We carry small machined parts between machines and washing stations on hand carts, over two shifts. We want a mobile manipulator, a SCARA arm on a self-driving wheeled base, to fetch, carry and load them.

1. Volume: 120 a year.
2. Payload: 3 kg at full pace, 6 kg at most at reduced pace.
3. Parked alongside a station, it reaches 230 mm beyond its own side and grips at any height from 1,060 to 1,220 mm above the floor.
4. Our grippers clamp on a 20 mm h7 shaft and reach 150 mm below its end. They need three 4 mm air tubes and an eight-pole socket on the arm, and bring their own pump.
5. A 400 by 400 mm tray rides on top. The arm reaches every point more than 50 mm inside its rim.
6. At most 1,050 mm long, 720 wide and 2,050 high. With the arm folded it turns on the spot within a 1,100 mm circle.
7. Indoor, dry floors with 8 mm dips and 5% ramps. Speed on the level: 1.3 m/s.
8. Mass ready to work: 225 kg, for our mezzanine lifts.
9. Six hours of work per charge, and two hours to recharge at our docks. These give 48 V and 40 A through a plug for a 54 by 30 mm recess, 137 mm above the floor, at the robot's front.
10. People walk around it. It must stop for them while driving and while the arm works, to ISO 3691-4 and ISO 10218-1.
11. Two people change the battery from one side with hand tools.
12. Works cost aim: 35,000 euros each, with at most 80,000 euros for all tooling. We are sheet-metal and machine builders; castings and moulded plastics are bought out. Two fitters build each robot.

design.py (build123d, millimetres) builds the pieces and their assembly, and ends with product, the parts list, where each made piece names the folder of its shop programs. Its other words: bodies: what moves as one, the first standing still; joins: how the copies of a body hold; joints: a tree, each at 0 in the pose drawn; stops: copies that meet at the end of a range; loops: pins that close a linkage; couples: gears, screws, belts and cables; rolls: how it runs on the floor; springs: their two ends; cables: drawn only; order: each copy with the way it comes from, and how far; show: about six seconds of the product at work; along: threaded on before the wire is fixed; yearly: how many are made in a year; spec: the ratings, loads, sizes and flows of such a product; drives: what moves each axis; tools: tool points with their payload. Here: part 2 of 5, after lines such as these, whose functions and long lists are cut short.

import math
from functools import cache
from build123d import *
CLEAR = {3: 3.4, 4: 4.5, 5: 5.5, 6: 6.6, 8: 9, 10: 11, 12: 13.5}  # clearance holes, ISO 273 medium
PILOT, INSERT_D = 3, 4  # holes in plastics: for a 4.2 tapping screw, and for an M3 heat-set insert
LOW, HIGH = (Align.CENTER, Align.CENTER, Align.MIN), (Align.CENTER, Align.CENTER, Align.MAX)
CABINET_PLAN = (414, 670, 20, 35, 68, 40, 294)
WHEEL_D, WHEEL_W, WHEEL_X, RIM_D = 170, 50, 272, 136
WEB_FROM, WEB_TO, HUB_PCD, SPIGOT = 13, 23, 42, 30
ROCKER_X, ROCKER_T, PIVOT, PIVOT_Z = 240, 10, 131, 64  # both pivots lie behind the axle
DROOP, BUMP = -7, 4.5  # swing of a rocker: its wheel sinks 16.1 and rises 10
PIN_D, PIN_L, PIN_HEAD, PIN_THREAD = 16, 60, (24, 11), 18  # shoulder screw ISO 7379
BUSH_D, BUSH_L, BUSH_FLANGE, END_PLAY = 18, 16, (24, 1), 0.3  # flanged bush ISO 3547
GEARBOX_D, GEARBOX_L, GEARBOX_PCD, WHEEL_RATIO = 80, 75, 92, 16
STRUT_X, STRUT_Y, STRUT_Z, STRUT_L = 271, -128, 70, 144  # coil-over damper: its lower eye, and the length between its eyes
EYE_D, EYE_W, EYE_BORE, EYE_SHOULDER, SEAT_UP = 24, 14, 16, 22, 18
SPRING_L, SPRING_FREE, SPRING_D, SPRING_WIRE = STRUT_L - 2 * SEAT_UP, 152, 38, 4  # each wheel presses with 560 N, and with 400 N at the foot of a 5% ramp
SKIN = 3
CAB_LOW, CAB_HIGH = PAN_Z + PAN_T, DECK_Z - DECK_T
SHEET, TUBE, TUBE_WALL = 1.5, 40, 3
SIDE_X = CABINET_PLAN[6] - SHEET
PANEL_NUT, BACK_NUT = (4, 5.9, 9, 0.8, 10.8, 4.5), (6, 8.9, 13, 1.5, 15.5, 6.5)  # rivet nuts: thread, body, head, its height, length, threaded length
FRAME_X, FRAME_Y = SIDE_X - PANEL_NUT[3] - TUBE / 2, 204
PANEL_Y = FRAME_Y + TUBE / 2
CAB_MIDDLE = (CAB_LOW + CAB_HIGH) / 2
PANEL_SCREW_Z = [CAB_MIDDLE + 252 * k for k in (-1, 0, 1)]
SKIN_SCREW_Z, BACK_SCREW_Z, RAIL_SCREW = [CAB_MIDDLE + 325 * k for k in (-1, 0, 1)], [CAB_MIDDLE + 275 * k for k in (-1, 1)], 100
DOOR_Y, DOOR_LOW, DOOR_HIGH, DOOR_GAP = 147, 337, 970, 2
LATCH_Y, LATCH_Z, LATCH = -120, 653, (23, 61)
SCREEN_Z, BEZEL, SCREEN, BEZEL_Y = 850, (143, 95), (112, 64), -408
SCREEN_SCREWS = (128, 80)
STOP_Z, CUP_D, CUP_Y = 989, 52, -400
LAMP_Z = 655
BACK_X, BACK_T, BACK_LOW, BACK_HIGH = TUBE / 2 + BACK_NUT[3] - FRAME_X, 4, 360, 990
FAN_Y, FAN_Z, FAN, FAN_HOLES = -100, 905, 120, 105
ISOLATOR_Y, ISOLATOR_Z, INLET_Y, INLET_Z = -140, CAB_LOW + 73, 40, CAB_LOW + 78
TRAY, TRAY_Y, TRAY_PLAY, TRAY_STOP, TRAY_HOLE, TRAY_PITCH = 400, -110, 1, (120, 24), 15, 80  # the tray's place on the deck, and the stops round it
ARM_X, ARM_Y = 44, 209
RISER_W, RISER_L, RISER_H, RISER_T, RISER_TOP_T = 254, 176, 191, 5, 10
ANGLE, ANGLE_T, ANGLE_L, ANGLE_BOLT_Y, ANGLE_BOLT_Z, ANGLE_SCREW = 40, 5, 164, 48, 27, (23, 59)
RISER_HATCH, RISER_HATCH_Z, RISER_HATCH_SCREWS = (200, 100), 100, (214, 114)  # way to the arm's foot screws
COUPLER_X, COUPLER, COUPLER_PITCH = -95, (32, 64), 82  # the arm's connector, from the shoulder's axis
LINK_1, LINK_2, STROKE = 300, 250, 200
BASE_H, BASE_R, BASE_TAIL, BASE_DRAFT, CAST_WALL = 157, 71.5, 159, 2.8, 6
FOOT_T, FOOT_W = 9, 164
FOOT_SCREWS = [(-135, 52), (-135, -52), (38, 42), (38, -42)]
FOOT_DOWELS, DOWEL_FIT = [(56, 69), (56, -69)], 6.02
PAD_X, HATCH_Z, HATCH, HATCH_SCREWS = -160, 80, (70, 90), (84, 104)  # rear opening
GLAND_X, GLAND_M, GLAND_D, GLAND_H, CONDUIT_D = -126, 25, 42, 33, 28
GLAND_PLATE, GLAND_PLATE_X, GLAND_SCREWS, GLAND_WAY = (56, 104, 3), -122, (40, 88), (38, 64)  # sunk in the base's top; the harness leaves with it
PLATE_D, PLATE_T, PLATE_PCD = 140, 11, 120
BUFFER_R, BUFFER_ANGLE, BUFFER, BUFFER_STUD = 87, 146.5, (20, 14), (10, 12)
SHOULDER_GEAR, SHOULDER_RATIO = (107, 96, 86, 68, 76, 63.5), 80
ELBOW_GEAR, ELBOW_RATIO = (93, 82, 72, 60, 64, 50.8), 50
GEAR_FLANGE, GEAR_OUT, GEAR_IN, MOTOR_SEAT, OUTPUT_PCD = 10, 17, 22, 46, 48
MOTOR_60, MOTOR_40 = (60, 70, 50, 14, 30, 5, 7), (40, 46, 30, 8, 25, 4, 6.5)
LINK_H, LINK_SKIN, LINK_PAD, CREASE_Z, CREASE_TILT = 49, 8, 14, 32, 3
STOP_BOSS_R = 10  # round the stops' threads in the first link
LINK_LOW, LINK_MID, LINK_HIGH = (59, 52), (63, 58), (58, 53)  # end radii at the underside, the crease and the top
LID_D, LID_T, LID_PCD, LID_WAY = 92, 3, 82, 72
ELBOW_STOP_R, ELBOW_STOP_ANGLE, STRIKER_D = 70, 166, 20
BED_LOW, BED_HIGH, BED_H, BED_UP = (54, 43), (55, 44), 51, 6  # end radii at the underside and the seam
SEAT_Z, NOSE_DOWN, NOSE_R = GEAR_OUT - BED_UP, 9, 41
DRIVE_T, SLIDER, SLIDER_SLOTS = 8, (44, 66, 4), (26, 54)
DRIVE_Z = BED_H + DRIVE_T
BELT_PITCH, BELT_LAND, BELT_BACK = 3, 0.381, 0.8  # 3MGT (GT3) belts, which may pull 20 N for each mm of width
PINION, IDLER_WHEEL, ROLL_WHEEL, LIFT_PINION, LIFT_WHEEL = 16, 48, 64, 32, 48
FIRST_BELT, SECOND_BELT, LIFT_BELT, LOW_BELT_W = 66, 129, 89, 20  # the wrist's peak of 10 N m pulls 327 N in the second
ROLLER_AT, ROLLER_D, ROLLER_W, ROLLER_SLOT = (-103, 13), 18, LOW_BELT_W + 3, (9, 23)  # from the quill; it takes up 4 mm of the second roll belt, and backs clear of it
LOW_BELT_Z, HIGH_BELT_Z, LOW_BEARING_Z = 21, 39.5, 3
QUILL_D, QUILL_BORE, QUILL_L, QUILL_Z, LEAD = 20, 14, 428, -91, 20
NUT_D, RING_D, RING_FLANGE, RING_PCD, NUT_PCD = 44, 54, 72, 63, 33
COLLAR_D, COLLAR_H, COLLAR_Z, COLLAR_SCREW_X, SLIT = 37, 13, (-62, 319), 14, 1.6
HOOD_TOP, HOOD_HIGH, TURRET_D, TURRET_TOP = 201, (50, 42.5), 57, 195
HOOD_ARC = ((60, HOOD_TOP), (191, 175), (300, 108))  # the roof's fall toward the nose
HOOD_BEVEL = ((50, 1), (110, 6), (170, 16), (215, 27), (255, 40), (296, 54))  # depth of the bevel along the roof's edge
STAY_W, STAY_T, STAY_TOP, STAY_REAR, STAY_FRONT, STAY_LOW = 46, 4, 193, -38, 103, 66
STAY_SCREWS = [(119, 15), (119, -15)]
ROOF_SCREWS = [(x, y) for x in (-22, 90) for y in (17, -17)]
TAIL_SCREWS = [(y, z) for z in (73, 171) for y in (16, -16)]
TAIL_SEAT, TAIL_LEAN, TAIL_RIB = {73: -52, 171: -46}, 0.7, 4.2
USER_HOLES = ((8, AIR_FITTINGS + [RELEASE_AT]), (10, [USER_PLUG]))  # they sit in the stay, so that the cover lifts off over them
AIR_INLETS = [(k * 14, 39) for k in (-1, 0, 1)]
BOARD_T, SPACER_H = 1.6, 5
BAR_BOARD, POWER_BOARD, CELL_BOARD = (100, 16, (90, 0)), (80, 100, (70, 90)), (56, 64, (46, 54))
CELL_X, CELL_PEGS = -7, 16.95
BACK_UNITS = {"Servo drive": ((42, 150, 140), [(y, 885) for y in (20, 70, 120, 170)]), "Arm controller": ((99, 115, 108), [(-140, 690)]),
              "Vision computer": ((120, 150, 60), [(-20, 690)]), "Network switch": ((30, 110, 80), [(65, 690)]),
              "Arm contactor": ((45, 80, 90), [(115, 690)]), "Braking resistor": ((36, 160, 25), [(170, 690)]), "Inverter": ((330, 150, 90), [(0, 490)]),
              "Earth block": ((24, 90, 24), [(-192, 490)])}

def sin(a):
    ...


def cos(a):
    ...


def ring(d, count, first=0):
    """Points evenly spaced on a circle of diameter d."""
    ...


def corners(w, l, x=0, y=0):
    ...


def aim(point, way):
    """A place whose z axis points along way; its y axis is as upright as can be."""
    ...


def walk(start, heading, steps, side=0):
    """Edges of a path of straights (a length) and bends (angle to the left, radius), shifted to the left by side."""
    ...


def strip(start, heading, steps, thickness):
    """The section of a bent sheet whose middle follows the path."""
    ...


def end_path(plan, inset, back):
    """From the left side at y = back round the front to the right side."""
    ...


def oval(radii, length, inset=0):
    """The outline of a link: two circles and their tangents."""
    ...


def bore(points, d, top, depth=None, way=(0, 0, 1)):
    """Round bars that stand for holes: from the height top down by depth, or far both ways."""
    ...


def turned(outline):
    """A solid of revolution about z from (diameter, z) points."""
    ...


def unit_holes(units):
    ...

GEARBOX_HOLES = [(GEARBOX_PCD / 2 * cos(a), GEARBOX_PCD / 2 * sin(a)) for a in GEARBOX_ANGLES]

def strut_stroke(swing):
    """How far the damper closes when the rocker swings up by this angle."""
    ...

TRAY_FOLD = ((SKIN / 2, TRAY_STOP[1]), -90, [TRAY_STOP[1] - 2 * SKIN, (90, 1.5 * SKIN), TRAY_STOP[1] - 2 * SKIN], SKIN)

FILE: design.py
def make_tray_stop():
    with BuildPart() as stop:  # its foot points away from the tray
        with BuildSketch(Plane.YZ):
            add(strip(*TRAY_FOLD))
        extrude(amount=TRAY_STOP[0] / 2, both=True)
        add(bore(corners(TRAY_PITCH, 0, 0, TRAY_HOLE), CLEAR[5], 0), mode=Mode.SUBTRACT)
    return stop.part


UPRIGHT_L, SIDE_RAIL_L, CROSS_RAIL_L = CAB_HIGH - CAB_LOW, 2 * FRAME_Y - TUBE, 2 * FRAME_X - TUBE
TUBE_R = 4


def box_section(length):
    with BuildPart() as tube:
        with BuildSketch():
            RectangleRounded(TUBE, TUBE, TUBE_R)
            RectangleRounded(TUBE - 2 * TUBE_WALL, TUBE - 2 * TUBE_WALL, TUBE_R - TUBE_WALL, mode=Mode.SUBTRACT)
        extrude(amount=length)
    return tube.part


def make_upright():
    with BuildPart() as tube:
        add(box_section(UPRIGHT_L))
        for heights, d, way in ((PANEL_SCREW_Z, PANEL_NUT[1] + 0.1, (1, 0, 0)), (BACK_SCREW_Z, BACK_NUT[1] + 0.1, (-1, 0, 0)),
                                (SKIN_SCREW_Z, CLEAR[5], (0, 1, 0)), (SKIN_SCREW_Z, 10, (0, -1, 0))):  # the skin's screws go in through the wider holes
            add(bore([(0, z - CAB_LOW) for z in heights], d, TUBE, TUBE, way), mode=Mode.SUBTRACT)
    return tube.part


def rail(length):
    with BuildPart() as tube:
        add(box_section(length))
        for d, side in ((CLEAR[8], -1), (14, 1)):  # a screw goes in through one wall and clamps the other
            add(bore([(0, length / 2 + s * RAIL_SCREW) for s in (1, -1)], d, TUBE, TUBE, (0, side, 0)), mode=Mode.SUBTRACT)
    return tube.part


def make_side_rail():
    return rail(SIDE_RAIL_L)


def make_cross_rail():
    return rail(CROSS_RAIL_L)


SKIN_LIP = 32  # inner flange
SKIN_FOLD = ((SKIN_LIP - SIDE_X, -PANEL_Y - SHEET / 2), 180,
             [SKIN_LIP - SHEET, (90, 1.5 * SHEET), *end_path(CABINET_PLAN, SHEET / 2, -PANEL_Y - 2 * SHEET)[2], (90, 1.5 * SHEET), SKIN_LIP - SHEET], SHEET)
FACET = walk(*end_path(CABINET_PLAN, 0, 0))[8].center()
LAMPS = [aim((sx * FACET.X, sy * FACET.Y, LAMP_Z), (sx * sin(CABINET_PLAN[4]), -sy * cos(CABINET_PLAN[4]), 0)) for sy in (1, -1) for sx in (1, -1)]
CLINCH_HOLE = 6.4


def make_rear_skin():
    with BuildPart() as skin:
        with BuildSketch(Plane.XY.offset(CAB_LOW + 0.5)):
            add(strip(*SKIN_FOLD))
        extrude(amount=UPRIGHT_L - 1, dir=(0, 0, 1))
        with Locations(*LAMPS[:2]):
            Cylinder(22.4 / 2, 10, mode=Mode.SUBTRACT)
        with Locations(*[aim((s * FRAME_X, -PANEL_Y, z), (0, 1, 0)) for s in (1, -1) for z in SKIN_SCREW_Z]):
            Cylinder(CLINCH_HOLE / 2, 6, mode=Mode.SUBTRACT)
        add(bore([(0, STOP_Z)], CUP_D, 0, way=(0, -1, 0)), mode=Mode.SUBTRACT)
    return skin.part


def make_front_skin():
    with BuildPart() as skin:
        add(make_rear_skin())
        with BuildSketch(Plane.XZ):
            with Locations((0, SCREEN_Z)):
                RectangleRounded(BEZEL[0] + 1, BEZEL[1] + 1, 2)
        extrude(amount=CABINET_PLAN[0] + 1, mode=Mode.SUBTRACT)
    return skin.part


def inside_bow(z):
    """A drum that lies against the inside of an end skin."""
    with BuildPart() as drum:
        with Locations((0, CABINET_PLAN[1] - CABINET_PLAN[0], z)):
            Cylinder(CABINET_PLAN[1] - SHEET, 200)
    return drum.part


def make_screen_bezel():
    with BuildPart() as bezel:
        with BuildSketch(Plane.XZ.offset(-BEZEL_Y - 10)):
            RectangleRounded(BEZEL[0] + 24, BEZEL[1] + 24, 6)
        extrude(amount=20)
        add(inside_bow(0), mode=Mode.INTERSECT)
        with BuildSketch(Plane.XZ.offset(-BEZEL_Y - 1)):
            RectangleRounded(BEZEL[0] + 1, BEZEL[1] + 1, 2)
        extrude(amount=20, mode=Mode.SUBTRACT)
        with BuildSketch(Plane.XZ.offset(-BEZEL_Y - 2)):
            RectangleRounded(BEZEL[0] - 2, BEZEL[1] - 2, 2)
        extrude(amount=2)
        with BuildSketch(Plane.XZ):
            RectangleRounded(*SCREEN, 1)
        extrude(amount=-BEZEL_Y + 1, mode=Mode.SUBTRACT)
        add(bore(corners(*SCREEN_SCREWS), INSERT_D, BEZEL_Y + 10, 7, (0, 1, 0)), mode=Mode.SUBTRACT)
    return bezel.part


def make_stop_cup():
    with BuildPart() as cup:
        with BuildSketch(Plane.XZ.offset(-CUP_Y - 3)):
            Circle(CUP_D / 2 + 8)
        extrude(amount=20)
        add(inside_bow(0), mode=Mode.INTERSECT)
        add(bore([(0, 0)], CUP_D - 2, -CUP_Y + 30, 30, (0, -1, 0)), mode=Mode.SUBTRACT)
        add(bore([(0, 0)], 22.4, 0, way=(0, -1, 0)), mode=Mode.SUBTRACT)
    return cup.part


def side_sheet():
    """A side panel's blank, as seen from outside: x along the cabinet, y up."""
    with BuildSketch() as blank:
        with Locations((0, CAB_MIDDLE)):
            RectangleRounded(2 * PANEL_Y - 1, UPRIGHT_L - 1, 1)
        with Locations(*[(s * FRAME_Y, z) for s in (1, -1) for z in PANEL_SCREW_Z]):
            Circle(CLEAR[4] / 2 + 0.25, mode=Mode.SUBTRACT)
    return blank.sketch


DOOR_Z = (DOOR_LOW + DOOR_HIGH) / 2


def make_door_panel():
    with BuildPart() as panel:
        with BuildSketch():
            add(side_sheet())
            with Locations((0, DOOR_Z)):
                RectangleRounded(2 * DOOR_Y, DOOR_HIGH - DOOR_LOW, 2, mode=Mode.SUBTRACT)
        extrude(amount=SHEET)
    return panel.part


def make_vent_panel():
    with BuildPart() as panel:
        with BuildSketch():
            add(side_sheet())
            with Locations((-FAN_Y, FAN_Z)):
                with GridLocations(1, 10, 1, 9):
                    SlotOverall(88, 6, mode=Mode.SUBTRACT)
                with GridLocations(FAN_HOLES, FAN_HOLES, 2, 2):
                    Circle(CLEAR[4] / 2, mode=Mode.SUBTRACT)
            with Locations((-INLET_Y, INLET_Z)):  # air inlet
                with GridLocations(90, 10, 3, 6):
                    SlotOverall(80, 6, mode=Mode.SUBTRACT)
            with Locations((-ISOLATOR_Y, ISOLATOR_Z)):
                Circle(22.4 / 2, mode=Mode.SUBTRACT)
        extrude(amount=SHEET)
    return panel.part


def make_door():
    with BuildPart() as door:
        with BuildSketch():
            with Locations((0, DOOR_Z)):
                RectangleRounded(2 * (DOOR_Y - DOOR_GAP), DOOR_HIGH - DOOR_LOW - 2 * DOOR_GAP, 1)
            with Locations((LATCH_Y, LATCH_Z)):
                RectangleRounded(LATCH[0] - 4, LATCH[1] - 4, 1, mode=Mode.SUBTRACT)
        extrude(amount=SHEET)
    return door.part


RIB, RIB_L, RIB_Y = 20, 560, (100, -95)
RIB_FOLD = ((-SHEET / 2, RIB), -90, [RIB - 2 * SHEET, (-90, 1.5 * SHEET), RIB - 2 * SHEET], SHEET)


def make_door_rib():
    with BuildPart() as rib:
        with BuildSketch():
            add(strip(*RIB_FOLD))
        extrude(amount=RIB_L / 2, both=True)
    return rib.part


def make_door_stop():
    with BuildPart() as stop:
        with BuildSketch():
            with Locations((-DOOR_Y - 3, DOOR_Z)):
                RectangleRounded(24, 560, 2)
        extrude(amount=SHEET)
    return stop.part


def make_backplate():
    with BuildPart() as plate:
        with BuildSketch():
            with Locations((0, (BACK_LOW + BACK_HIGH) / 2)):
                RectangleRounded(2 * PANEL_Y - 8, BACK_HIGH - BACK_LOW, 5)
            with Locations((FAN_Y, FAN_Z)):
                Circle(FAN / 2, mode=Mode.SUBTRACT)
            with Locations(*[(s * FRAME_Y, z) for s in (1, -1) for z in BACK_SCREW_Z]):
                Circle(CLEAR[6] / 2 + 0.2, mode=Mode.SUBTRACT)
            with Locations(*unit_holes(BACK_UNITS)):
                Circle(4 / 2, mode=Mode.SUBTRACT)
        extrude(amount=BACK_T)
    return plate.part


# ---------------------------------------------------------------- riser
RISER_FOLD = (((RISER_T - RISER_W) / 2, RISER_L / 2), -90, [RISER_L - 2 * RISER_T, (90, 1.5 * RISER_T), RISER_W - 4 * RISER_T, (90, 1.5 * RISER_T), RISER_L - 2 * RISER_T], RISER_T)


def make_riser():
    with BuildPart() as riser:
        with BuildSketch():
            add(strip(*RISER_FOLD))
        extrude(amount=RISER_H, dir=(0, 0, 1))
        add(bore(corners(2 * ANGLE_BOLT_Y, 0, 0, ANGLE_BOLT_Z), CLEAR[8], 0, way=(1, 0, 0)), mode=Mode.SUBTRACT)
    return riser.part


def make_riser_back():
    with BuildPart() as back:
        with BuildSketch():
            Rectangle(RISER_W - 2 * RISER_T, RISER_H - RISER_TOP_T, align=(Align.CENTER, Align.MIN))
            with Locations((0, RISER_HATCH_Z)):
                RectangleRounded(*RISER_HATCH, 15, mode=Mode.SUBTRACT)
                with GridLocations(*RISER_HATCH_SCREWS, 2, 2):
                    Circle(4 / 2, mode=Mode.SUBTRACT)
        extrude(amount=RISER_T)
    return back.part


def make_riser_hatch():
    with BuildPart() as hatch:
        with BuildSketch():
            RectangleRounded(RISER_HATCH_SCREWS[0] + 14, RISER_HATCH_SCREWS[1] + 14, 5)
            with GridLocations(*RISER_HATCH_SCREWS, 2, 2):
                Circle(CLEAR[4] / 2 + 0.25, mode=Mode.SUBTRACT)
        extrude(amount=SHEET)
    return hatch.part


def make_riser_top():
    with BuildPart() as top:
        with BuildSketch() as outline:
            with Locations((0, RISER_T / 2)):
                Rectangle(RISER_W - 2 * RISER_T, RISER_L - RISER_T)
            fillet(outline.vertices().group_by(Axis.Y)[0], RISER_T + 1)
            with Locations((ARM_X + COUPLER_X, 0)):  # the arm's connector
                RectangleRounded(COUPLER[0] + 2, COUPLER[1] + 2, 4, mode=Mode.SUBTRACT)
                with GridLocations(1, COUPLER_PITCH, 1, 2):
                    Circle(4 / 2, mode=Mode.SUBTRACT)
            with Locations((ARM_X, 0)):
                with Locations(*FOOT_SCREWS):
                    Circle(CLEAR[8] / 2, mode=Mode.SUBTRACT)
                with Locations(*FOOT_DOWELS):
                    Circle(6 / 2, mode=Mode.SUBTRACT)
        extrude(amount=RISER_TOP_T)
    return top.part


SINK_6, SINK_3 = 13.5, 6.8  # countersinks for ISO 10642


def make_riser_angle():
    with BuildPart() as angle:
        with BuildSketch(Plane.XZ):
            Polygon((0, 0), (ANGLE, 0), (ANGLE, ANGLE_T), (ANGLE_T, ANGLE_T), (ANGLE_T, ANGLE), (0, ANGLE), align=None)
        extrude(amount=ANGLE_L / 2, both=True)
        add(bore(corners(2 * ANGLE_BOLT_Y, 0, 0, ANGLE_BOLT_Z), CLEAR[8], 0, way=(1, 0, 0)), mode=Mode.SUBTRACT)
        with Locations(*[(ANGLE_SCREW[0], s * ANGLE_SCREW[1], ANGLE_T) for s in (1, -1)]):
            CounterSinkHole(CLEAR[6] / 2, SINK_6 / 2, counter_sink_angle=90)
    return angle.part


# ---------------------------------------------------------------- arm base and shoulder
BUFFERS = [(BUFFER_R * cos(BUFFER_ANGLE), s * BUFFER_R * sin(BUFFER_ANGLE)) for s in (1, -1)]
CEILING, FOOT_BOSS = 20, 24


def base_plan(inset):
    r, corner = BASE_R - inset, 14 - inset
    return Face(Wire(walk((0, -r), 0, [(180, r), BASE_TAIL - 14, (90, corner), 2 * (BASE_R - 14), (90, corner), BASE_TAIL - 14])))


def base_body(inset, low, high):
    return Solid.make_loft([(Pos(0, 0, z) * base_plan(inset + BASE_DRAFT * z / BASE_H)).outer_wire() for z in (low, high)], ruled=True)


def base_outside(stock=0):
    """The arm base as a solid block; stock is added on the faces that are machined."""
    with BuildPart() as block:
        add(base_body(0, -stock, BASE_H + stock))
        for z, inset in ((-stock, 0), (FOOT_T, 0.3)):
            with BuildSketch(Plane.XY.offset(z)):
                with Locations(((BASE_R - BASE_TAIL) / 2, 0)):
                    RectangleRounded(BASE_R + BASE_TAIL + 1 - 2 * inset, FOOT_W - 2 * inset, 8 - inset)
        loft()
        for z, w, proud in ((-stock, 106, 1.5 * stock), (BASE_H - 15, 100, 0.6 * stock)):  # pad of the rear panel
            with BuildSketch(Plane.XY.offset(z)):
                with Locations((PAD_X - proud, 0)):
                    Rectangle(12 + proud, w, align=(Align.MIN, Align.CENTER))
        loft()
    return block.part


def base_room(low):
    with BuildPart() as room:
        add(base_body(CAST_WALL, low, BASE_H - 12))
        with Locations((-85, 0, BASE_H - CEILING)):
            Box(200, 200, 30, align=(Align.MIN, Align.CENTER, Align.MIN), mode=Mode.SUBTRACT)
        with BuildSketch(Plane.XY.offset(low)):  # bosses of the foot
            for x, y in FOOT_SCREWS:
                SlotCenterPoint((x + math.copysign(10, x), y + math.copysign(10, y)), (x, y), 22)
        extrude(amount=FOOT_BOSS - low, mode=Mode.SUBTRACT)
    return room.part


def gland_recess():
    """The seat of the gland's plate, and the opening under it."""
    with BuildSketch() as seat:
        with Locations((GLAND_PLATE_X, 0)):
            RectangleRounded(GLAND_PLATE[0] + 0.6, GLAND_PLATE[1] + 0.6, 7.3)
    with BuildSketch() as opening:
        with Locations((GLAND_X, 0)):
            RectangleRounded(*GLAND_WAY, 8)
    return seat.sketch, opening.sketch


def make_gland_plate():
    with BuildPart() as plate:
        with BuildSketch():
            with Locations((GLAND_PLATE_X, 0)):
                RectangleRounded(*GLAND_PLATE[:2], 7)
                with GridLocations(*GLAND_SCREWS, 2, 2):
                    Circle(CLEAR[4] / 2, mode=Mode.SUBTRACT)
            with Locations((GLAND_X, 0)):
                Circle(GLAND_M / 2 + 0.25, mode=Mode.SUBTRACT)
        extrude(amount=GLAND_PLATE[2])
    return plate.part


def make_arm_base():
    with BuildPart() as base:
        add(base_outside())
        add(base_room(-1), mode=Mode.SUBTRACT)
        with Locations((0, 0, BASE_H)):
            Hole(SHOULDER_GEAR[0] / 2 + 0.05, CEILING + 1)
            with Locations(*ring(PLATE_PCD, 6, 30)):
                Hole(6 / 2, 13)
            with Locations(*BUFFERS):
                Hole(BUFFER_STUD[0] / 2, 13)
            with Locations(*corners(*GLAND_SCREWS, GLAND_PLATE_X)):
                Hole(4 / 2, 13)
        for outline, depth in zip(gland_recess(), (GLAND_PLATE[2], 13)):
            extrude(Pos(0, 0, BASE_H) * outline, -depth, mode=Mode.SUBTRACT)
        add(bore(FOOT_SCREWS, 8, FOOT_BOSS + 1, FOOT_BOSS + 2), mode=Mode.SUBTRACT)
        with BuildSketch():  # a hole for one dowel, a slot for the other
            with Locations(FOOT_DOWELS[1]):
                Circle(DOWEL_FIT / 2)
            with Locations(FOOT_DOWELS[0]):
                SlotCenterToCenter(1, DOWEL_FIT, rotation=90)
        extrude(amount=FOOT_T + 1, mode=Mode.SUBTRACT)
        with BuildSketch(Plane.YZ.offset(PAD_X)):
            with Locations((0, HATCH_Z)):
                RectangleRounded(*HATCH, 10)
                with GridLocations(*HATCH_SCREWS, 2, 2):
                    Circle(4 / 2)
        extrude(amount=11, mode=Mode.SUBTRACT)
    return base.part


def make_rear_panel():
    with BuildPart() as panel:
        with BuildSketch():
            RectangleRounded(HATCH_SCREWS[0] + 14, HATCH_SCREWS[1] + 14, 5)
            with GridLocations(*HATCH_SCREWS, 2, 2):
                Circle(CLEAR[4] / 2, mode=Mode.SUBTRACT)
            with GridLocations(*CELL_BOARD[2], 2, 2):
                Circle(3 / 2, mode=Mode.SUBTRACT)
            with Locations(*AIR_INLETS):
                Circle(8 / 2, mode=Mode.SUBTRACT)
        extrude(amount=3)
    return panel.part


SHOULDER_PLATE = [(SHOULDER_GEAR[2] + 1, 0), (PLATE_D - 1, 0), (PLATE_D, 0.5), (PLATE_D, PLATE_T - 1), (PLATE_D - 2, PLATE_T), (SHOULDER_GEAR[2], PLATE_T), (SHOULDER_GEAR[2], 0.5)]
PLATE_SINK = 6.5


def make_shoulder_plate():
    with BuildPart() as plate:
        add(turned(SHOULDER_PLATE))
        with Locations((0, 0, PLATE_T)):
            with PolarLocations(PLATE_PCD / 2, 6, 30):
                CounterBoreHole(CLEAR[6] / 2, 11 / 2, PLATE_SINK)
            with PolarLocations(SHOULDER_GEAR[1] / 2, 8, 22.5):
                Hole(5 / 2)
    return plate.part


def adapter_outline(gear):
    flange, spigot, pilot = gear[0] - 1, gear[4], MOTOR_60[2]
    return [(pilot + 4, -MOTOR_SEAT), (flange - 2, -MOTOR_SEAT), (flange, 1 - MOTOR_SEAT), (flange, -GEAR_FLANGE - 0.5), (flange - 1, -GEAR_FLANGE),
            (spigot + 4, -GEAR_FLANGE), (spigot + 4, -GEAR_FLANGE - 1.2), (spigot + 0.6, -GEAR_FLANGE - 1.2), (spigot, -GEAR_FLANGE - 1.5),  # seat of the O-ring
            (spigot, -GEAR_IN - 1), (pilot, -GEAR_IN - 1), (pilot, 1.5 - MOTOR_SEAT), (pilot + 0.6, 1.2 - MOTOR_SEAT), (pilot + 4, 1.2 - MOTOR_SEAT)]  # and of the motor's


def adapter(gear):
    with BuildPart() as body:
        add(turned(adapter_outline(gear)))
        with PolarLocations(gear[1] / 2, 8, 22.5):
            Hole(CLEAR[5] / 2)
        add(bore(ring(MOTOR_60[1], 4, 45), 5, 11 - MOTOR_SEAT, 11), mode=Mode.SUBTRACT)
    return body.part


def make_shoulder_adapter():
    return adapter(SHOULDER_GEAR)


def make_elbow_adapter():
    return adapter(ELBOW_GEAR)


# ---------------------------------------------------------------- first link
CREASE = Pos(0, 0, CREASE_Z) * Rot(0, CREASE_TILT, 0)
ELBOW_STOPS = [(LINK_1 + ELBOW_STOP_R * cos(ELBOW_STOP_ANGLE), s * ELBOW_STOP_R * sin(ELBOW_STOP_ANGLE)) for s in (1, -1)]

LINK_ENDS = (Pos(0, 0, LINK_H), Pos(LINK_1, 0, 0) * Rot(180, 0, 0))  # the two openings, z outward


def link_outside(inset=0):
    return Solid.make_loft([(place * oval(radii, LINK_1, inset)).outer_wire() for place, radii in ((Pos(), LINK_LOW), (CREASE, LINK_MID), (Pos(0, 0, LINK_H), LINK_HIGH))], ruled=True)


def link_room(stock=0):
    with BuildPart() as room:  # an even wall all round, through the crease too
        add(link_outside(LINK_SKIN))
        with Locations((LINK_1 / 2, 0, LINK_H / 2)):
            Box(2 * LINK_1, LINK_1, LINK_H - 2 * LINK_SKIN, mode=Mode.INTERSECT)
        fillet(room.faces().filter_by(Plane.XY).edges(), 3)
        for end in LINK_ENDS:  # pads that the reducers' screws bear on
            with Locations(end * Pos(0, 0, LINK_PAD + stock - LINK_H)):
                Cylinder(LID_WAY / 2 - 3, LINK_PAD, align=HIGH, mode=Mode.SUBTRACT)
        with Locations((BUFFER_R, 0, LINK_PAD)):  # boss for the buffer's thread
            Cylinder(STOP_BOSS_R, LINK_PAD, align=HIGH, mode=Mode.SUBTRACT)
        with BuildSketch(Plane.XY.offset(LINK_H)):  # one boss for both elbow stops; it runs into the pad, which feeds it
            Polygon((LINK_1, 0), *ELBOW_STOPS, align=None)
            offset(amount=STOP_BOSS_R)
        extrude(amount=-LINK_PAD, mode=Mode.SUBTRACT)
    return room.part


def make_first_link():
    with BuildPart() as link:
        add(link_outside())
        add(link_room(), mode=Mode.SUBTRACT)
        for end in LINK_ENDS:
            with Locations(end):
                Hole(LID_D / 2 + 0.2, LID_T)
                Hole(LID_WAY / 2, LINK_SKIN + 1)
                Hole(SPIGOT / 2, LINK_H)
                with PolarLocations(LID_PCD / 2, 4, 45):
                    Hole(3 / 2, LINK_SKIN + 1)
                with PolarLocations(OUTPUT_PCD / 2, 8):
                    Hole(CLEAR[6] / 2, LINK_H)
        add(bore([(BUFFER_R, 0)], BUFFER_STUD[0], LINK_PAD + 1, LINK_PAD + 2), mode=Mode.SUBTRACT)
        add(bore(ELBOW_STOPS, 8, LINK_H, LINK_PAD + 1), mode=Mode.SUBTRACT)
    return link.part


def make_link_lid():
    with BuildPart() as lid:
        Cylinder(LID_D / 2, LID_T, align=HIGH)
        with PolarLocations(LID_PCD / 2, 4, 45):
            CounterSinkHole(CLEAR[3] / 2, SINK_3 / 2, counter_sink_angle=90)
    return lid.part


# ---------------------------------------------------------------- second link
def pitch_radius(teeth):
    return teeth * BELT_PITCH / (2 * math.pi)


def belt_path(small, large, span, roller=None):
    """The pitch line round a pulley at the origin, one along x, and a roller on the belt's back, placed from the second."""
    wheels = [(0, 0, pitch_radius(small)), (span, 0, pitch_radius(large))] + ([(span + roller[0], roller[1], -ROLLER_D / 2 - BELT_BACK)] if roller else [])
    runs = []
    for (x0, y0, r0), (x1, y1, r1) in zip(wheels, wheels[1:] + wheels[:1]):
        apart = math.hypot(x1 - x0, y1 - y0)
        lean = math.asin((r1 - r0) / apart)
        runs.append((math.degrees(math.atan2(y1 - y0, x1 - x0) - lean), apart * math.cos(lean), r1))
    steps = []
    for (heading, length, r), (onward, _, _) in zip(runs, runs[1:] + runs[:1]):
        steps += [length, ((onward - heading) % math.copysign(360, r), abs(r))]
    return (wheels[0][2] * sin(runs[0][0]), -wheels[0][2] * cos(runs[0][0])), runs[0][0], steps


def centres(small, large, belt, roller=None):
    """The distance at which a belt of so many teeth is taut."""
    span = belt * BELT_PITCH / 3
    for _ in range(12):
        steps = belt_path(small, large, span, roller)[2]
        span += (belt * BELT_PITCH - sum(steps[::2]) - sum(abs(math.radians(a)) * r for a, r in steps[1::2])) / 2
    return round(span, 2)


TENSION_AT = (LINK_2 + ROLLER_AT[0], ROLLER_AT[1])
IDLER_X = LINK_2 - centres(PINION, ROLL_WHEEL, SECOND_BELT, ROLLER_AT)
ROLL_X = IDLER_X - centres(PINION, IDLER_WHEEL, FIRST_BELT)
LIFT_X = LINK_2 - centres(LIFT_PINION, LIFT_WHEEL, LIFT_BELT)


def beside(x, side):
    """The middle of a boss on the bed's wall."""
    return x, side * round(BED_HIGH[0] + (BED_HIGH[1] - BED_HIGH[0]) * x / LINK_2 - 10)


DRIVE_SCREWS, DRIVE_DOWELS, LIFT_SCREWS, LIFT_DOWELS = [[beside(x, s) for x in xs for s in (1, -1)] for xs in ((62, 136), (100,), (172, 214), (193,))]
PLATE_SCREWS, PLATE_DOWELS = DRIVE_SCREWS + LIFT_SCREWS, DRIVE_DOWELS + LIFT_DOWELS
ROLL_SLIDER, LIFT_SLIDER = corners(*SLIDER_SLOTS, ROLL_X), corners(*SLIDER_SLOTS, LIFT_X)
BED_FLOOR, BED_PAD, BEARING_D, BEARING_W = 6, 14, 19, 6
BEARING_SEAT, SLIDING_SEAT = BEARING_D - 0.01, BEARING_D + 0.01  # the idler's upper bearing is pressed into the drive plate; the lower one slides into the link
GATE_RELIEF = ((0, BED_HIGH[0] - 6.7), 6, 12, 0.8)  # under the cover's gate: middle, length between the end centres, width, depth
HOOD_STOP = (ELBOW_STOP_R, 0)


def bed_outside(stock=0):
    with BuildPart() as block:
        add(Solid.make_loft([(Pos(0, 0, z) * oval(radii, LINK_2)).outer_wire() for z, radii in ((0, BED_LOW), (BED_H, BED_HIGH))], ruled=True))
        fillet(block.edges().group_by(Axis.Z)[0], 2.5)
        for x, radius, down in ((0, 50, BED_UP - 1), (LINK_2, NOSE_R - 1, NOSE_DOWN)):
            with Locations((x, 0, -down - stock)):
                Cone(radius - 0.03 * (down + stock), radius, down + stock, align=LOW)
        if stock:
            add(Solid.make_loft([(Pos(0, 0, BED_H + z) * oval(BED_HIGH, LINK_2, z / 20)).outer_wire() for z in (0, stock)], ruled=True))
    return block.part


def bed_room(high):
    with BuildPart() as room:
        add(Solid.make_loft([(Pos(0, 0, z) * oval(BED_HIGH, LINK_2, CAST_WALL + (BED_H - z) / 32)).outer_wire() for z in (BED_FLOOR, high)], ruled=True))
        with Locations((0, 0, BED_FLOOR - 1)):
            Cone(54, 53, BED_PAD - BED_FLOOR + 1, align=LOW, mode=Mode.SUBTRACT)
        with Locations((ELBOW_STOP_R - 5, 0, BED_FLOOR - 1)):  # boss for the striker's thread
            Cone(16, 15, BED_PAD - BED_FLOOR + 1, align=LOW, mode=Mode.SUBTRACT)
        with Locations((IDLER_X, 0, BED_FLOOR - 1)):
            Cone(16, 15, LOW_BEARING_Z + BEARING_W - BED_FLOOR + 1, align=LOW, mode=Mode.SUBTRACT)
        for x, y in PLATE_SCREWS + PLATE_DOWELS:
            with Locations((x, y + math.copysign(2, y), BED_FLOOR - 1)):
                Cone(9, 7.5, high - BED_FLOOR + 2, align=LOW, mode=Mode.SUBTRACT)
    return room.part


def make_second_link():
    with BuildPart() as bed:
        add(bed_outside())
        add(bed_room(BED_H + 1), mode=Mode.SUBTRACT)
        add(bore([(0, 0)], ELBOW_GEAR[0] + 1, BED_H, BED_H - SEAT_Z), mode=Mode.SUBTRACT)
        Hole(ELBOW_GEAR[2] / 2)
        with Locations(*ring(ELBOW_GEAR[1], 8, 22.5)):
            Hole(5 / 2)
        with Locations((LINK_2, 0)):
            Hole(RING_D / 2)
            with PolarLocations(RING_PCD / 2, 6):
                Hole(4 / 2)
        with Locations(HOOD_STOP):
            Hole(8 / 2)
        with Locations((IDLER_X, 0, LOW_BEARING_Z + BEARING_W)):
            CounterBoreHole(15 / 2, SLIDING_SEAT / 2, BEARING_W, BEARING_W + 0.5)
        add(bore(PLATE_SCREWS, 4, BED_H, 10), mode=Mode.SUBTRACT)
        add(bore(PLATE_DOWELS, 4, BED_H, 8), mode=Mode.SUBTRACT)
        with BuildSketch(Plane.XY.offset(BED_H)):
            with Locations(GATE_RELIEF[0]):
                SlotCenterToCenter(*GATE_RELIEF[1:3])
        extrude(amount=-GATE_RELIEF[3], mode=Mode.SUBTRACT)
    return bed.part


DRIVE_REAR, DRIVE_SPLIT = 49, 154  # each plate is built up on the bench, with its motor's belt in the open
BELT_WINDOWS = [((ROLL_X + 29, 0), (12, 52, 4)), ((LIFT_X + 30, 0), (12, 56, 4))]  # the belts are seen and plucked through these


def plate_blank(low, high, window):
    with BuildSketch() as blank:
        add(oval(BED_HIGH, LINK_2, 4))
        with Locations((low, 0)):
            Rectangle(high - low, 200, align=(Align.MIN, Align.CENTER), mode=Mode.INTERSECT)
        with Locations(window[0]):
            RectangleRounded(*window[1], mode=Mode.SUBTRACT)
    return blank.sketch


def make_drive_plate():
    with BuildPart() as plate:  # carries the roll motor, the idler and the roller
        with BuildSketch():
            add(plate_blank(DRIVE_REAR, DRIVE_SPLIT, BELT_WINDOWS[0]))
            with Locations((TENSION_AT[0], sum(ROLLER_SLOT) / 2)):
                SlotCenterToCenter(ROLLER_SLOT[1] - ROLLER_SLOT[0], 5.8, rotation=90, mode=Mode.SUBTRACT)
        extrude(amount=DRIVE_T, dir=(0, 0, 1))
        add(bore([(IDLER_X, 0)], BEARING_SEAT, BEARING_W + 0.3, BEARING_W + 1), mode=Mode.SUBTRACT)
        for d, spots in ((26, [(ROLL_X, 0)]), (15, [(IDLER_X, 0)]), (CLEAR[4], DRIVE_SCREWS), (4.02, DRIVE_DOWELS), (4, ROLL_SLIDER + STAY_SCREWS)):
            with Locations(*spots):
                Hole(d / 2)
    return plate.part


RING_SCREWS = [(LINK_2 + x, y) for x, y in ring(RING_PCD, 6)]


def make_lift_plate():
    with BuildPart() as plate:  # carries the lift motor and the screw nut
        with BuildSketch():
            add(plate_blank(DRIVE_SPLIT + 1, 2 * LINK_2, BELT_WINDOWS[1]))
            SlotCenterPoint((DRIVE_SPLIT, 0), (LIFT_X, 0), 39, mode=Mode.SUBTRACT)
        extrude(amount=DRIVE_T, dir=(0, 0, 1))
        for d, spots in ((RING_D, [(LINK_2, 0)]), (CLEAR[4], LIFT_SCREWS), (4.02, LIFT_DOWELS), (4, LIFT_SLIDER + RING_SCREWS)):
            with Locations(*spots):
                Hole(d / 2)
    return plate.part


def make_motor_plate():
    with BuildPart() as plate:
        with BuildSketch():
            RectangleRounded(*SLIDER[:2], 3)
            Circle(MOTOR_40[2] / 2 + 0.15, mode=Mode.SUBTRACT)
            with GridLocations(*SLIDER_SLOTS, 2, 2):
                SlotCenterToCenter(4, CLEAR[4], mode=Mode.SUBTRACT)
            with PolarLocations(MOTOR_40[1] / 2, 4, 45):
                Circle(4 / 2, mode=Mode.SUBTRACT)
        extrude(amount=SLIDER[2])
    return plate.part


IDLER_D = 8
IDLER_TIGHT = IDLER_D + 0.007  # upper limit of j6, under the lower bearing and the pinion
IDLER_LOW, IDLER_COLLAR = LOW_BEARING_Z + 0.5, LOW_BELT_Z + LOW_BELT_W / 2 + 1.5
IDLER_SHAFT = [(0, IDLER_LOW), (IDLER_TIGHT - 1, IDLER_LOW), (IDLER_TIGHT, IDLER_LOW + 0.5), (IDLER_TIGHT, IDLER_COLLAR), (11, IDLER_COLLAR), (11, 34), (IDLER_D, 34), (IDLER_D, 56), (IDLER_D - 1, 56.5), (0, 56.5)]


IDLER_KNURL, IDLER_SET_Z, FLAT = (21, 29), 47.7, 0.5


def make_idler_shaft():
    with BuildPart() as shaft:  # knurled under the pinion
        add(turned(IDLER_SHAFT))
        with Locations((IDLER_D / 2, 0, IDLER_SET_Z)):  # flat for the pulley's set screw
            Box(2 * FLAT, IDLER_D, 5, mode=Mode.SUBTRACT)
    return shaft.part


ROLLER_TOP = LOW_BELT_Z + ROLLER_W / 2
TENSION_PIN = [(0, ROLLER_TOP), (7.4, ROLLER_TOP), (8, ROLLER_TOP + 0.3), (8, BED_H - 6), (10, BED_H - 5), (14, BED_H - 5), (14, BED_H - 0.3), (13.4, BED_H), (0, BED_H)]


def make_tension_pin():
    with BuildPart() as pin:
        add(turned(TENSION_PIN))
        with Locations((0, 0, BED_H)):
            Hole(5 / 2)
    return pin.part


COLLAR = [(QUILL_D + 1, 0), (COLLAR_D - 1, 0), (COLLAR_D, 0.5), (COLLAR_D, COLLAR_H - 0.5), (COLLAR_D - 1, COLLAR_H), (QUILL_D + 1, COLLAR_H), (QUILL_D, COLLAR_H - 0.5), (QUILL_D, 0.5)]
COLLAR_SEAT = aim((COLLAR_SCREW_X, -4, COLLAR_H / 2), (0, -1, 0))


def make_stop_collar():
    with BuildPart() as collar:
        add(turned(COLLAR))
        Box(COLLAR_D, SLIT, COLLAR_H, align=(Align.MIN, Align.CENTER, Align.MIN), mode=Mode.SUBTRACT)
        with Locations(COLLAR_SEAT):
            with Locations((6 - 3.8, 0)):  # notch for the screw's head
                Box(12, COLLAR_H, 20, align=LOW, mode=Mode.SUBTRACT)
            Cylinder(CLEAR[4] / 2, 4, align=HIGH, mode=Mode.SUBTRACT)
            Cylinder(4 / 2, 25, align=HIGH, mode=Mode.SUBTRACT)
    return collar.part


STAY_R = 1.5 * STAY_T


def tail_x(z):
    """Where the stay's rear leg and the cover's ribs meet."""
    return STAY_REAR - (STAY_TOP - STAY_R - z) * sin(TAIL_LEAN)


STAY_FOLD = ((tail_x(STAY_LOW) + STAY_T / 2, STAY_LOW), 90 - TAIL_LEAN, [STAY_TOP - STAY_LOW - 2 * STAY_T + STAY_R * sin(TAIL_LEAN), (TAIL_LEAN - 90, STAY_R), STAY_FRONT - STAY_REAR - 4 * STAY_T,
                                                                         (-90, STAY_R), STAY_TOP - DRIVE_Z - 4 * STAY_T, (90, STAY_R), 21], STAY_T)


def make_conduit_stay():
    with BuildPart() as stay:
        with BuildSketch(Plane.XZ):
            add(strip(*STAY_FOLD))
        extrude(amount=STAY_W / 2, both=True)
        with BuildSketch(Plane.XY.offset(STAY_TOP)):
            Circle(GLAND_M / 2 + 0.25)
            for d, spots in USER_HOLES:
                with Locations(*spots):
                    Circle(d / 2)
            with Locations(*ROOF_SCREWS):
                Circle(4 / 2)
        extrude(amount=-2 * STAY_T, mode=Mode.SUBTRACT)
        add(bore(STAY_SCREWS, CLEAR[4], DRIVE_Z + STAY_T, STAY_T), mode=Mode.SUBTRACT)
        add(bore(TAIL_SCREWS, 4, 3 - STAY_REAR, STAY_T + 4, (-1, 0, 0)), mode=Mode.SUBTRACT)
    return stay.part


def hood_radii(z):
    return [a + (b - a) * (z - BED_H) / (HOOD_TOP - BED_H) for a, b in zip(BED_HIGH, HOOD_HIGH)]


@cache
def hood_body(inset, low):
    """The arm's cover as a solid: drafted walls, a falling roof with bevels, the turret, and a step round the tail."""
    roof = Edge.make_three_point_arc(*[(x, z - inset * (1 + x / 1500)) for x, z in HOOD_ARC])
    with BuildPart() as body:
        add(Solid.make_loft([(Pos(0, 0, z) * oval(hood_radii(z), LINK_2, inset)).outer_wire() for z in (low, HOOD_TOP + 5)], ruled=True))
        with BuildSketch(Plane.XZ):
            a, b = roof @ 0, roof @ 1
            add(Face(Wire([roof, *Wire.make_polygon([b, (b.X, 250), (-70, 250), (-70, a.Y), a], close=False).edges()])))
        extrude(amount=70, both=True, mode=Mode.SUBTRACT)
        for side in (1, -1):
            cuts = []
            for x, depth in HOOD_BEVEL:
                top = min((roof @ (k / 200) for k in range(201)), key=lambda p: abs(p.X - x)).Y
                near, far = hood_radii(top - depth)
                y, lean = near + (far - near) * x / LINK_2 - inset, 0.25
                cuts.append(Wire.make_polygon([(x, side * (y + 8 * lean), top - depth - 8), (x, side * (y - (depth + 12) * lean), top + 12), (x, side * (y + 15), top + 12)]))
            add(Solid.make_loft(cuts), mode=Mode.SUBTRACT)
        with BuildPart(mode=Mode.SUBTRACT):
            with BuildSketch(Plane.XZ):
                Polygon((-70, 112 - inset), (10, 88 - inset), (10, 220), (-70, 220), align=None)
            extrude(amount=70, both=True)
            with Locations((3.5, 0, 70)):
                Cone(hood_radii(70)[0] + 1 - inset, hood_radii(230)[0] + 1 - inset, 160, align=LOW, mode=Mode.SUBTRACT)
        with Locations((LINK_2, 0, 100)):
            Cone(TURRET_D / 2 + 1.5 - inset, TURRET_D / 2 - inset, TURRET_TOP - 100 - inset, align=LOW)
        with Locations((64, 0, HOOD_TOP - inset)):  # level pad for the user's connectors
            Cone(26 - inset, 24 - inset, 8, align=HIGH)
    return body.part


def make_arm_cover():
    with BuildPart() as hood:
        add(hood_body(0, BED_H))
        add(hood_body(SKIN, BED_H - 1), mode=Mode.SUBTRACT)
        with Locations(*[(x, y, STAY_TOP) for x, y in ROOF_SCREWS]):  # bosses on the stay
            Cone(4.3, 4.5, HOOD_TOP - STAY_TOP - 2, align=LOW)
        with BuildPart():  # ribs behind the stay, either side of the tail's screws
            for across in [y + s * TAIL_RIB for y, _ in TAIL_SCREWS[:2] for s in (1, -1)]:
                for z, thick in ((STAY_LOW, 1.2), (STAY_TOP + 6, 3.6)):
                    with BuildSketch(Plane.XY.offset(z)):
                        with Locations((tail_x(z), across)):
                            Rectangle(20, thick, align=(Align.MAX, Align.CENTER))
                loft()
            add(hood_body(SKIN / 2, BED_H), mode=Mode.INTERSECT)
        for y, z in TAIL_SCREWS:  # seats of the tail's screws
            with Locations(aim((TAIL_SEAT[z], y, z), (-1, 0, 0))):
                Cylinder(4.5, 2, align=HIGH)
                Cylinder(4.5, 5, align=LOW, mode=Mode.SUBTRACT)
        add(bore(TAIL_SCREWS, CLEAR[4], 70, 40, (-1, 0, 0)), mode=Mode.SUBTRACT)
        for d, spots in ((CLEAR[4], ROOF_SCREWS), (GLAND_D + 1, [(0, 0)]), (COLLAR_D + 5, [(LINK_2, 0)]), *[(d + 1.5, spots) for d, spots in USER_HOLES]):
            add(bore(spots, d, HOOD_TOP + 1, 12), mode=Mode.SUBTRACT)
    return hood.part


# ---------------------------------------------------------------- circuit boards
def board(size):
    with BuildPart() as plate:
        with BuildSketch():
            RectangleRounded(*size[:2], 2)
            with Locations(*corners(*size[2])):
                Circle(3.2 / 2, mode=Mode.SUBTRACT)
        extrude(amount=BOARD_T)
    return plate.part


def make_light_board():
    return board(BAR_BOARD)


def make_power_board():
    return board(POWER_BOARD)


def make_cell_board():
    with BuildPart() as plate:
        add(board(CELL_BOARD))
        with Locations((CELL_X, CELL_PEGS / 2), (CELL_X, -CELL_PEGS / 2)):  # pegs of the cell's holder
            Hole(3.2 / 2)
    return plate.part


# ---------------------------------------------------------------- bought parts
CAP_HEAD = {3: (5.5, 2.5), 4: (7, 3), 5: (8.5, 4), 6: (10, 5), 8: (13, 6), 10: (16, 8), 12: (18, 10)}  # head, key
BUTTON_HEAD = {3: (5.7, 1.65, 2), 4: (7.6, 2.2, 2.5), 5: (9.5, 2.75, 3), 6: (10.5, 3.3, 4), 8: (14, 4.4, 5), 4.2: (8, 3.5, 2.5)}
LOW_HEAD = {8: (13, 5, 5)}


@cache
def screw(kind, d, length):
    if kind == "ISO4762":
        (head, key), top = CAP_HEAD[d], d
        outline = [(d, 0), (head, 0), (head, 0.9 * d), (head - 0.2 * d, d)]
    elif kind == "DIN7984":
        head, top, key = LOW_HEAD[d]
        outline = [(d, 0), (head, 0), (head, top - 0.3), (head - 0.6, top)]
    elif kind == "ISO10642":
        key, top, outline = BUTTON_HEAD[d][2], 0, [(d, -0.62 * d), (2.24 * d, 0)]
    else:
        head, top, key = BUTTON_HEAD[d]
        outline = [(d, 0), (head, 0), (head, 0.15 * top), (0.82 * head, 0.65 * top), (0.5 * head, top)]
    with BuildPart() as bolt:
        add(turned([(0, -length), (0.8 * d, -length), (d, 0.1 * d - length), *outline, (0, top)]))
        with BuildSketch(Plane.XY.offset(top)):
            RegularPolygon(key / 2, 6, major_radius=False)
        extrude(amount=-0.35 * d, mode=Mode.SUBTRACT)
    return bolt.part


def nut(d, flats, high):
    with BuildPart() as body:
        with BuildSketch():
            RegularPolygon(flats / 2, 6, major_radius=False)
            Circle(d / 2, mode=Mode.SUBTRACT)
        extrude(amount=high)
    return body.part


def lock_nut(d, flats, metal, high):
    with BuildPart() as body:
        add(nut(d, flats, metal))
        add(turned([(d, metal), (0.94 * flats, metal), (0.8 * flats, high), (d, high)]))
    return body.part


def sleeve(inner, outer, high, low=0):
    return turned([(inner, low), (outer, low), (outer, high), (inner, high)])


def make_rocker_bush():
    return turned([(PIN_D + 0.02, BUSH_FLANGE[1]), BUSH_FLANGE, (BUSH_FLANGE[0], 0), (BUSH_D + 0.04, 0), (BUSH_D + 0.04, 0.6 - BUSH_L), (BUSH_D - 0.4, -BUSH_L), (PIN_D + 0.02, -BUSH_L)])


def make_rocker_pin():
    shank, top = PIN_D - 0.04, PIN_L + PIN_HEAD[1]
    with BuildPart() as pin:
        add(turned([(0, -PIN_THREAD), (9.6, -PIN_THREAD), (12, 1.2 - PIN_THREAD), (12, 0), (shank - 0.6, 0), (shank, 0.3), (shank, PIN_L), (PIN_HEAD[0], PIN_L), (PIN_HEAD[0], top - 1), (PIN_HEAD[0] - 2, top), (0, top)]))
        with BuildSketch(Plane.XY.offset(top)):
            RegularPolygon(8 / 2, 6, major_radius=False)
        extrude(amount=-6, mode=Mode.SUBTRACT)
    return pin.part


DAMPER_LOW, DAMPER_CAP, PISTON, VALVE_L, SEAT_THREAD = 46, 52, 8, 44, 28
PISTON_Z = DAMPER_CAP - strut_stroke(DROOP)


def make_damper():
    seat, end = STRUT_L - SEAT_UP, PISTON_Z + PISTON + strut_stroke(BUMP)
    with BuildPart() as tube:
        add(turned([(10.1, DAMPER_LOW), (27, DAMPER_LOW), (27, seat), (SPRING_D, seat), (SPRING_D, seat + 4), (12, seat + 4), (12, STRUT_L), (0, STRUT_L), (0, end), (22.1, end), (22.1, DAMPER_CAP), (10.1, DAMPER_CAP)]))
        with Locations(aim((0, 0, STRUT_L), (0, 1, 0))):  # lock valve and its solenoid
            Cylinder(6, VALVE_L, align=LOW)
            with Locations((0, 0, 16)):
                Cylinder(11, VALVE_L - 16, align=LOW)
        with Locations(aim((0, 0, STRUT_L), (1, 0, 0))):
            Cylinder(EYE_D / 2, EYE_W)
            Hole(EYE_BORE / 2)
    return tube.part


def make_damper_rod():
    with BuildPart() as rod:
        add(turned([(0, 0), (10, 0), (10, SEAT_UP - 6), (SEAT_THREAD, SEAT_UP - 6), (SEAT_THREAD, SEAT_UP + 6), (10, SEAT_UP + 6), (10, PISTON_Z), (22, PISTON_Z), (22, PISTON_Z + PISTON), (0, PISTON_Z + PISTON)]))
        with Locations(aim((0, 0, 0), (1, 0, 0))):
            Cylinder(EYE_D / 2, EYE_W)
            Hole(EYE_BORE / 2)
    return rod.part


def o_ring(inner):
    with BuildPart() as seal:
        Torus(inner / 2 + 0.75, 0.75)
    return seal.part


def motor_plugs(frame, length):
    """Where the power and the encoder plug stand along a motor."""
    return -length + 0.62 * frame[0], -length + 0.2 * frame[0]


def motor_case(frame, length):
    side, pcd, pilot, shaft, _, bolt, flange = frame
    with BuildPart() as case:
        Box(side, side, length, align=HIGH)
        Cylinder(side * 2 / 3, length, align=HIGH, mode=Mode.INTERSECT)
        Cylinder(pilot / 2 - 0.01, 3, align=LOW)
        with BuildSketch(Plane.XY.offset(-flange)):  # flutes for the screws' heads
            with PolarLocations(pcd / 2 + 5, 4, 45):
                SlotCenterToCenter(10, CAP_HEAD[bolt][0] + 1.5)
        extrude(amount=-length, mode=Mode.SUBTRACT)
        add(bore(ring(pcd, 4, 45), CLEAR[bolt], 0), mode=Mode.SUBTRACT)
        add(bore([(0, 0)], shaft + 0.1, 3, length - 5), mode=Mode.SUBTRACT)
        add(bore([(0, 0)], 0.55 * side + 1, -13, 0.5 * length + 2), mode=Mode.SUBTRACT)
        with BuildSketch(Plane.XY.offset(0.4 * side - length)):  # joint of the encoder's cap
            Rectangle(side + 2, side + 2)
            RectangleRounded(side - 1, side - 1, 2, mode=Mode.SUBTRACT)
        extrude(amount=0.6, mode=Mode.SUBTRACT)
        with Locations(*[(0, side / 2 + 4, z) for z in motor_plugs(frame, length)]):
            Box(16, 12, 0.28 * side)
    return case.part


def motor_rotor(frame, length):
    side, _, _, shaft, reach, _, _ = frame
    core, end = 0.55 * side, -14 - 0.5 * length
    with BuildPart() as rotor:
        add(turned([(0, 9 - length), (shaft, 9 - length), (shaft, end), (core, end), (core, -14), (shaft, -14), (shaft, reach - 0.5), (shaft - 1, reach), (0, reach)]))
        if frame == MOTOR_60:  # key, and the thread in the shaft's end
            with Locations((shaft / 2 - 0.5, 0, 18)):
                Box(5, 5, 18)
            with Locations((0, 0, reach)):
                Hole(5 / 2, 12)
        else:  # flat for the set screw
            with Locations((shaft / 2, 0, reach)):
                Box(1, shaft, 18, align=HIGH, mode=Mode.SUBTRACT)
    return rotor.part


def keyed_bore(low, high):
    with BuildPart() as way:
        with BuildSketch(Plane.XY.offset(low)):
            Circle(MOTOR_60[3] / 2 + 0.01)
            Rectangle(MOTOR_60[3] / 2 + 2.3, 5.03, align=(Align.MIN, Align.CENTER))
        extrude(amount=high - low)
    return way.part


def gear_housing(gear):
    flange, pcd, body, out, spigot, teeth = gear
    with BuildPart() as housing:
        add(turned([(teeth + 0.4, -GEAR_IN), (spigot - 1.03, -GEAR_IN), (spigot - 0.03, 0.5 - GEAR_IN), (spigot - 0.03, -GEAR_FLANGE), (flange, -GEAR_FLANGE), (flange, 0), (body - 0.03, 0),
                    (body - 0.03, GEAR_OUT - 2), (body - 2, GEAR_OUT - 1), (out + 0.1, GEAR_OUT - 1), (out + 0.1, 12), (out + 8.1, 8), (out + 0.1, 4),
                    (out + 0.1, 1), (teeth + 4, 1), (teeth + 4, -11), (teeth + 0.4, -11)]))
        with PolarLocations(pcd / 2, 8, 22.5):
            Hole(CLEAR[5] / 2)
    return housing.part


def gear_output(gear):
    """The flexspline's cup on the inner ring of the crossed roller bearing."""
    out, teeth = gear[3], gear[5]
    with BuildPart() as cup:
        add(turned([(teeth, 0.5 - GEAR_IN), (teeth, 2), (out, 2), (out, 4), (out + 8, 8), (out, 12), (out, GEAR_OUT), (SPIGOT - 0.03, GEAR_OUT), (SPIGOT - 0.03, GEAR_OUT + 3.5),
                    (SPIGOT - 1, GEAR_OUT + 4), (16, GEAR_OUT + 4), (16, 2), (teeth - 1.6, 2), (teeth - 1.6, 0.5 - GEAR_IN)]))
        add(bore(ring(OUTPUT_PCD, 8), 6, GEAR_OUT, 13), mode=Mode.SUBTRACT)
    return cup.part


SHAFT_END = MOTOR_60[4] - MOTOR_SEAT


def wave_generator(gear):
    wave = gear[5] - 1.8
    with BuildPart() as plug:
        add(turned([(CLEAR[5], SHAFT_END), (14, SHAFT_END), (14, -40), (24, -40), (24, -21), (wave, -21), (wave, SHAFT_END + 4), (CLEAR[5], SHAFT_END + 4)]))
        add(keyed_bore(-40, SHAFT_END), mode=Mode.SUBTRACT)
    return plug.part


GEARBOX_OUT = WHEEL_X + WEB_FROM - ROCKER_X - ROCKER_T
SUN_SET = aim((0, MOTOR_60[3] / 2 + 5, 18 - GEARBOX_L), (0, 1, 0))


def make_gearbox_housing():
    with BuildPart() as housing:
        add(turned([(MOTOR_60[2], -GEARBOX_L), (GEARBOX_D, -GEARBOX_L), (GEARBOX_D, 0), (104, 0), (104, 8), (70, 8), (70, 30), (56.1, 30), (56.1, 22), (62.1, 22), (62.1, 6),
                    (56.1, 6), (56.1, -38), (27, -38), (27, 3.5 - GEARBOX_L), (MOTOR_60[2], 3.5 - GEARBOX_L)]))
        Box(110, 88, 200, mode=Mode.INTERSECT)
        add(bore(GEARBOX_HOLES, CLEAR[6], 8, 8), mode=Mode.SUBTRACT)
        add(bore(ring(MOTOR_60[1], 4, 45), 5, 12 - GEARBOX_L, 12), mode=Mode.SUBTRACT)
        with Locations(SUN_SET):  # way for the key
            Cylinder(3, GEARBOX_D, align=LOW, mode=Mode.SUBTRACT)
    return housing.part


def make_gearbox_carrier():
    with BuildPart() as carrier:
        add(turned([(13, -37), (56, -37), (56, 6.05), (62, 6.05), (62, 21.95), (56, 21.95), (56, GEARBOX_OUT), (SPIGOT - 0.03, GEARBOX_OUT), (SPIGOT - 0.03, GEARBOX_OUT + 4),
                    (0, GEARBOX_OUT + 4), (0, -19), (13, -19)]))
        add(bore(ring(HUB_PCD, 6), 6, GEARBOX_OUT, 13), mode=Mode.SUBTRACT)
    return carrier.part


def make_gearbox_sun():
    with BuildPart() as sun:
        add(turned([(0, 4 - GEARBOX_L), (26.9, 4 - GEARBOX_L), (26.9, -39), (12.9, -39), (12.9, -20), (0, -20)]))
        add(keyed_bore(-GEARBOX_L, MOTOR_60[4] + 1 - GEARBOX_L), mode=Mode.SUBTRACT)
        with Locations(SUN_SET):
            Cylinder(4 / 2, 12, mode=Mode.SUBTRACT)
    return sun.part
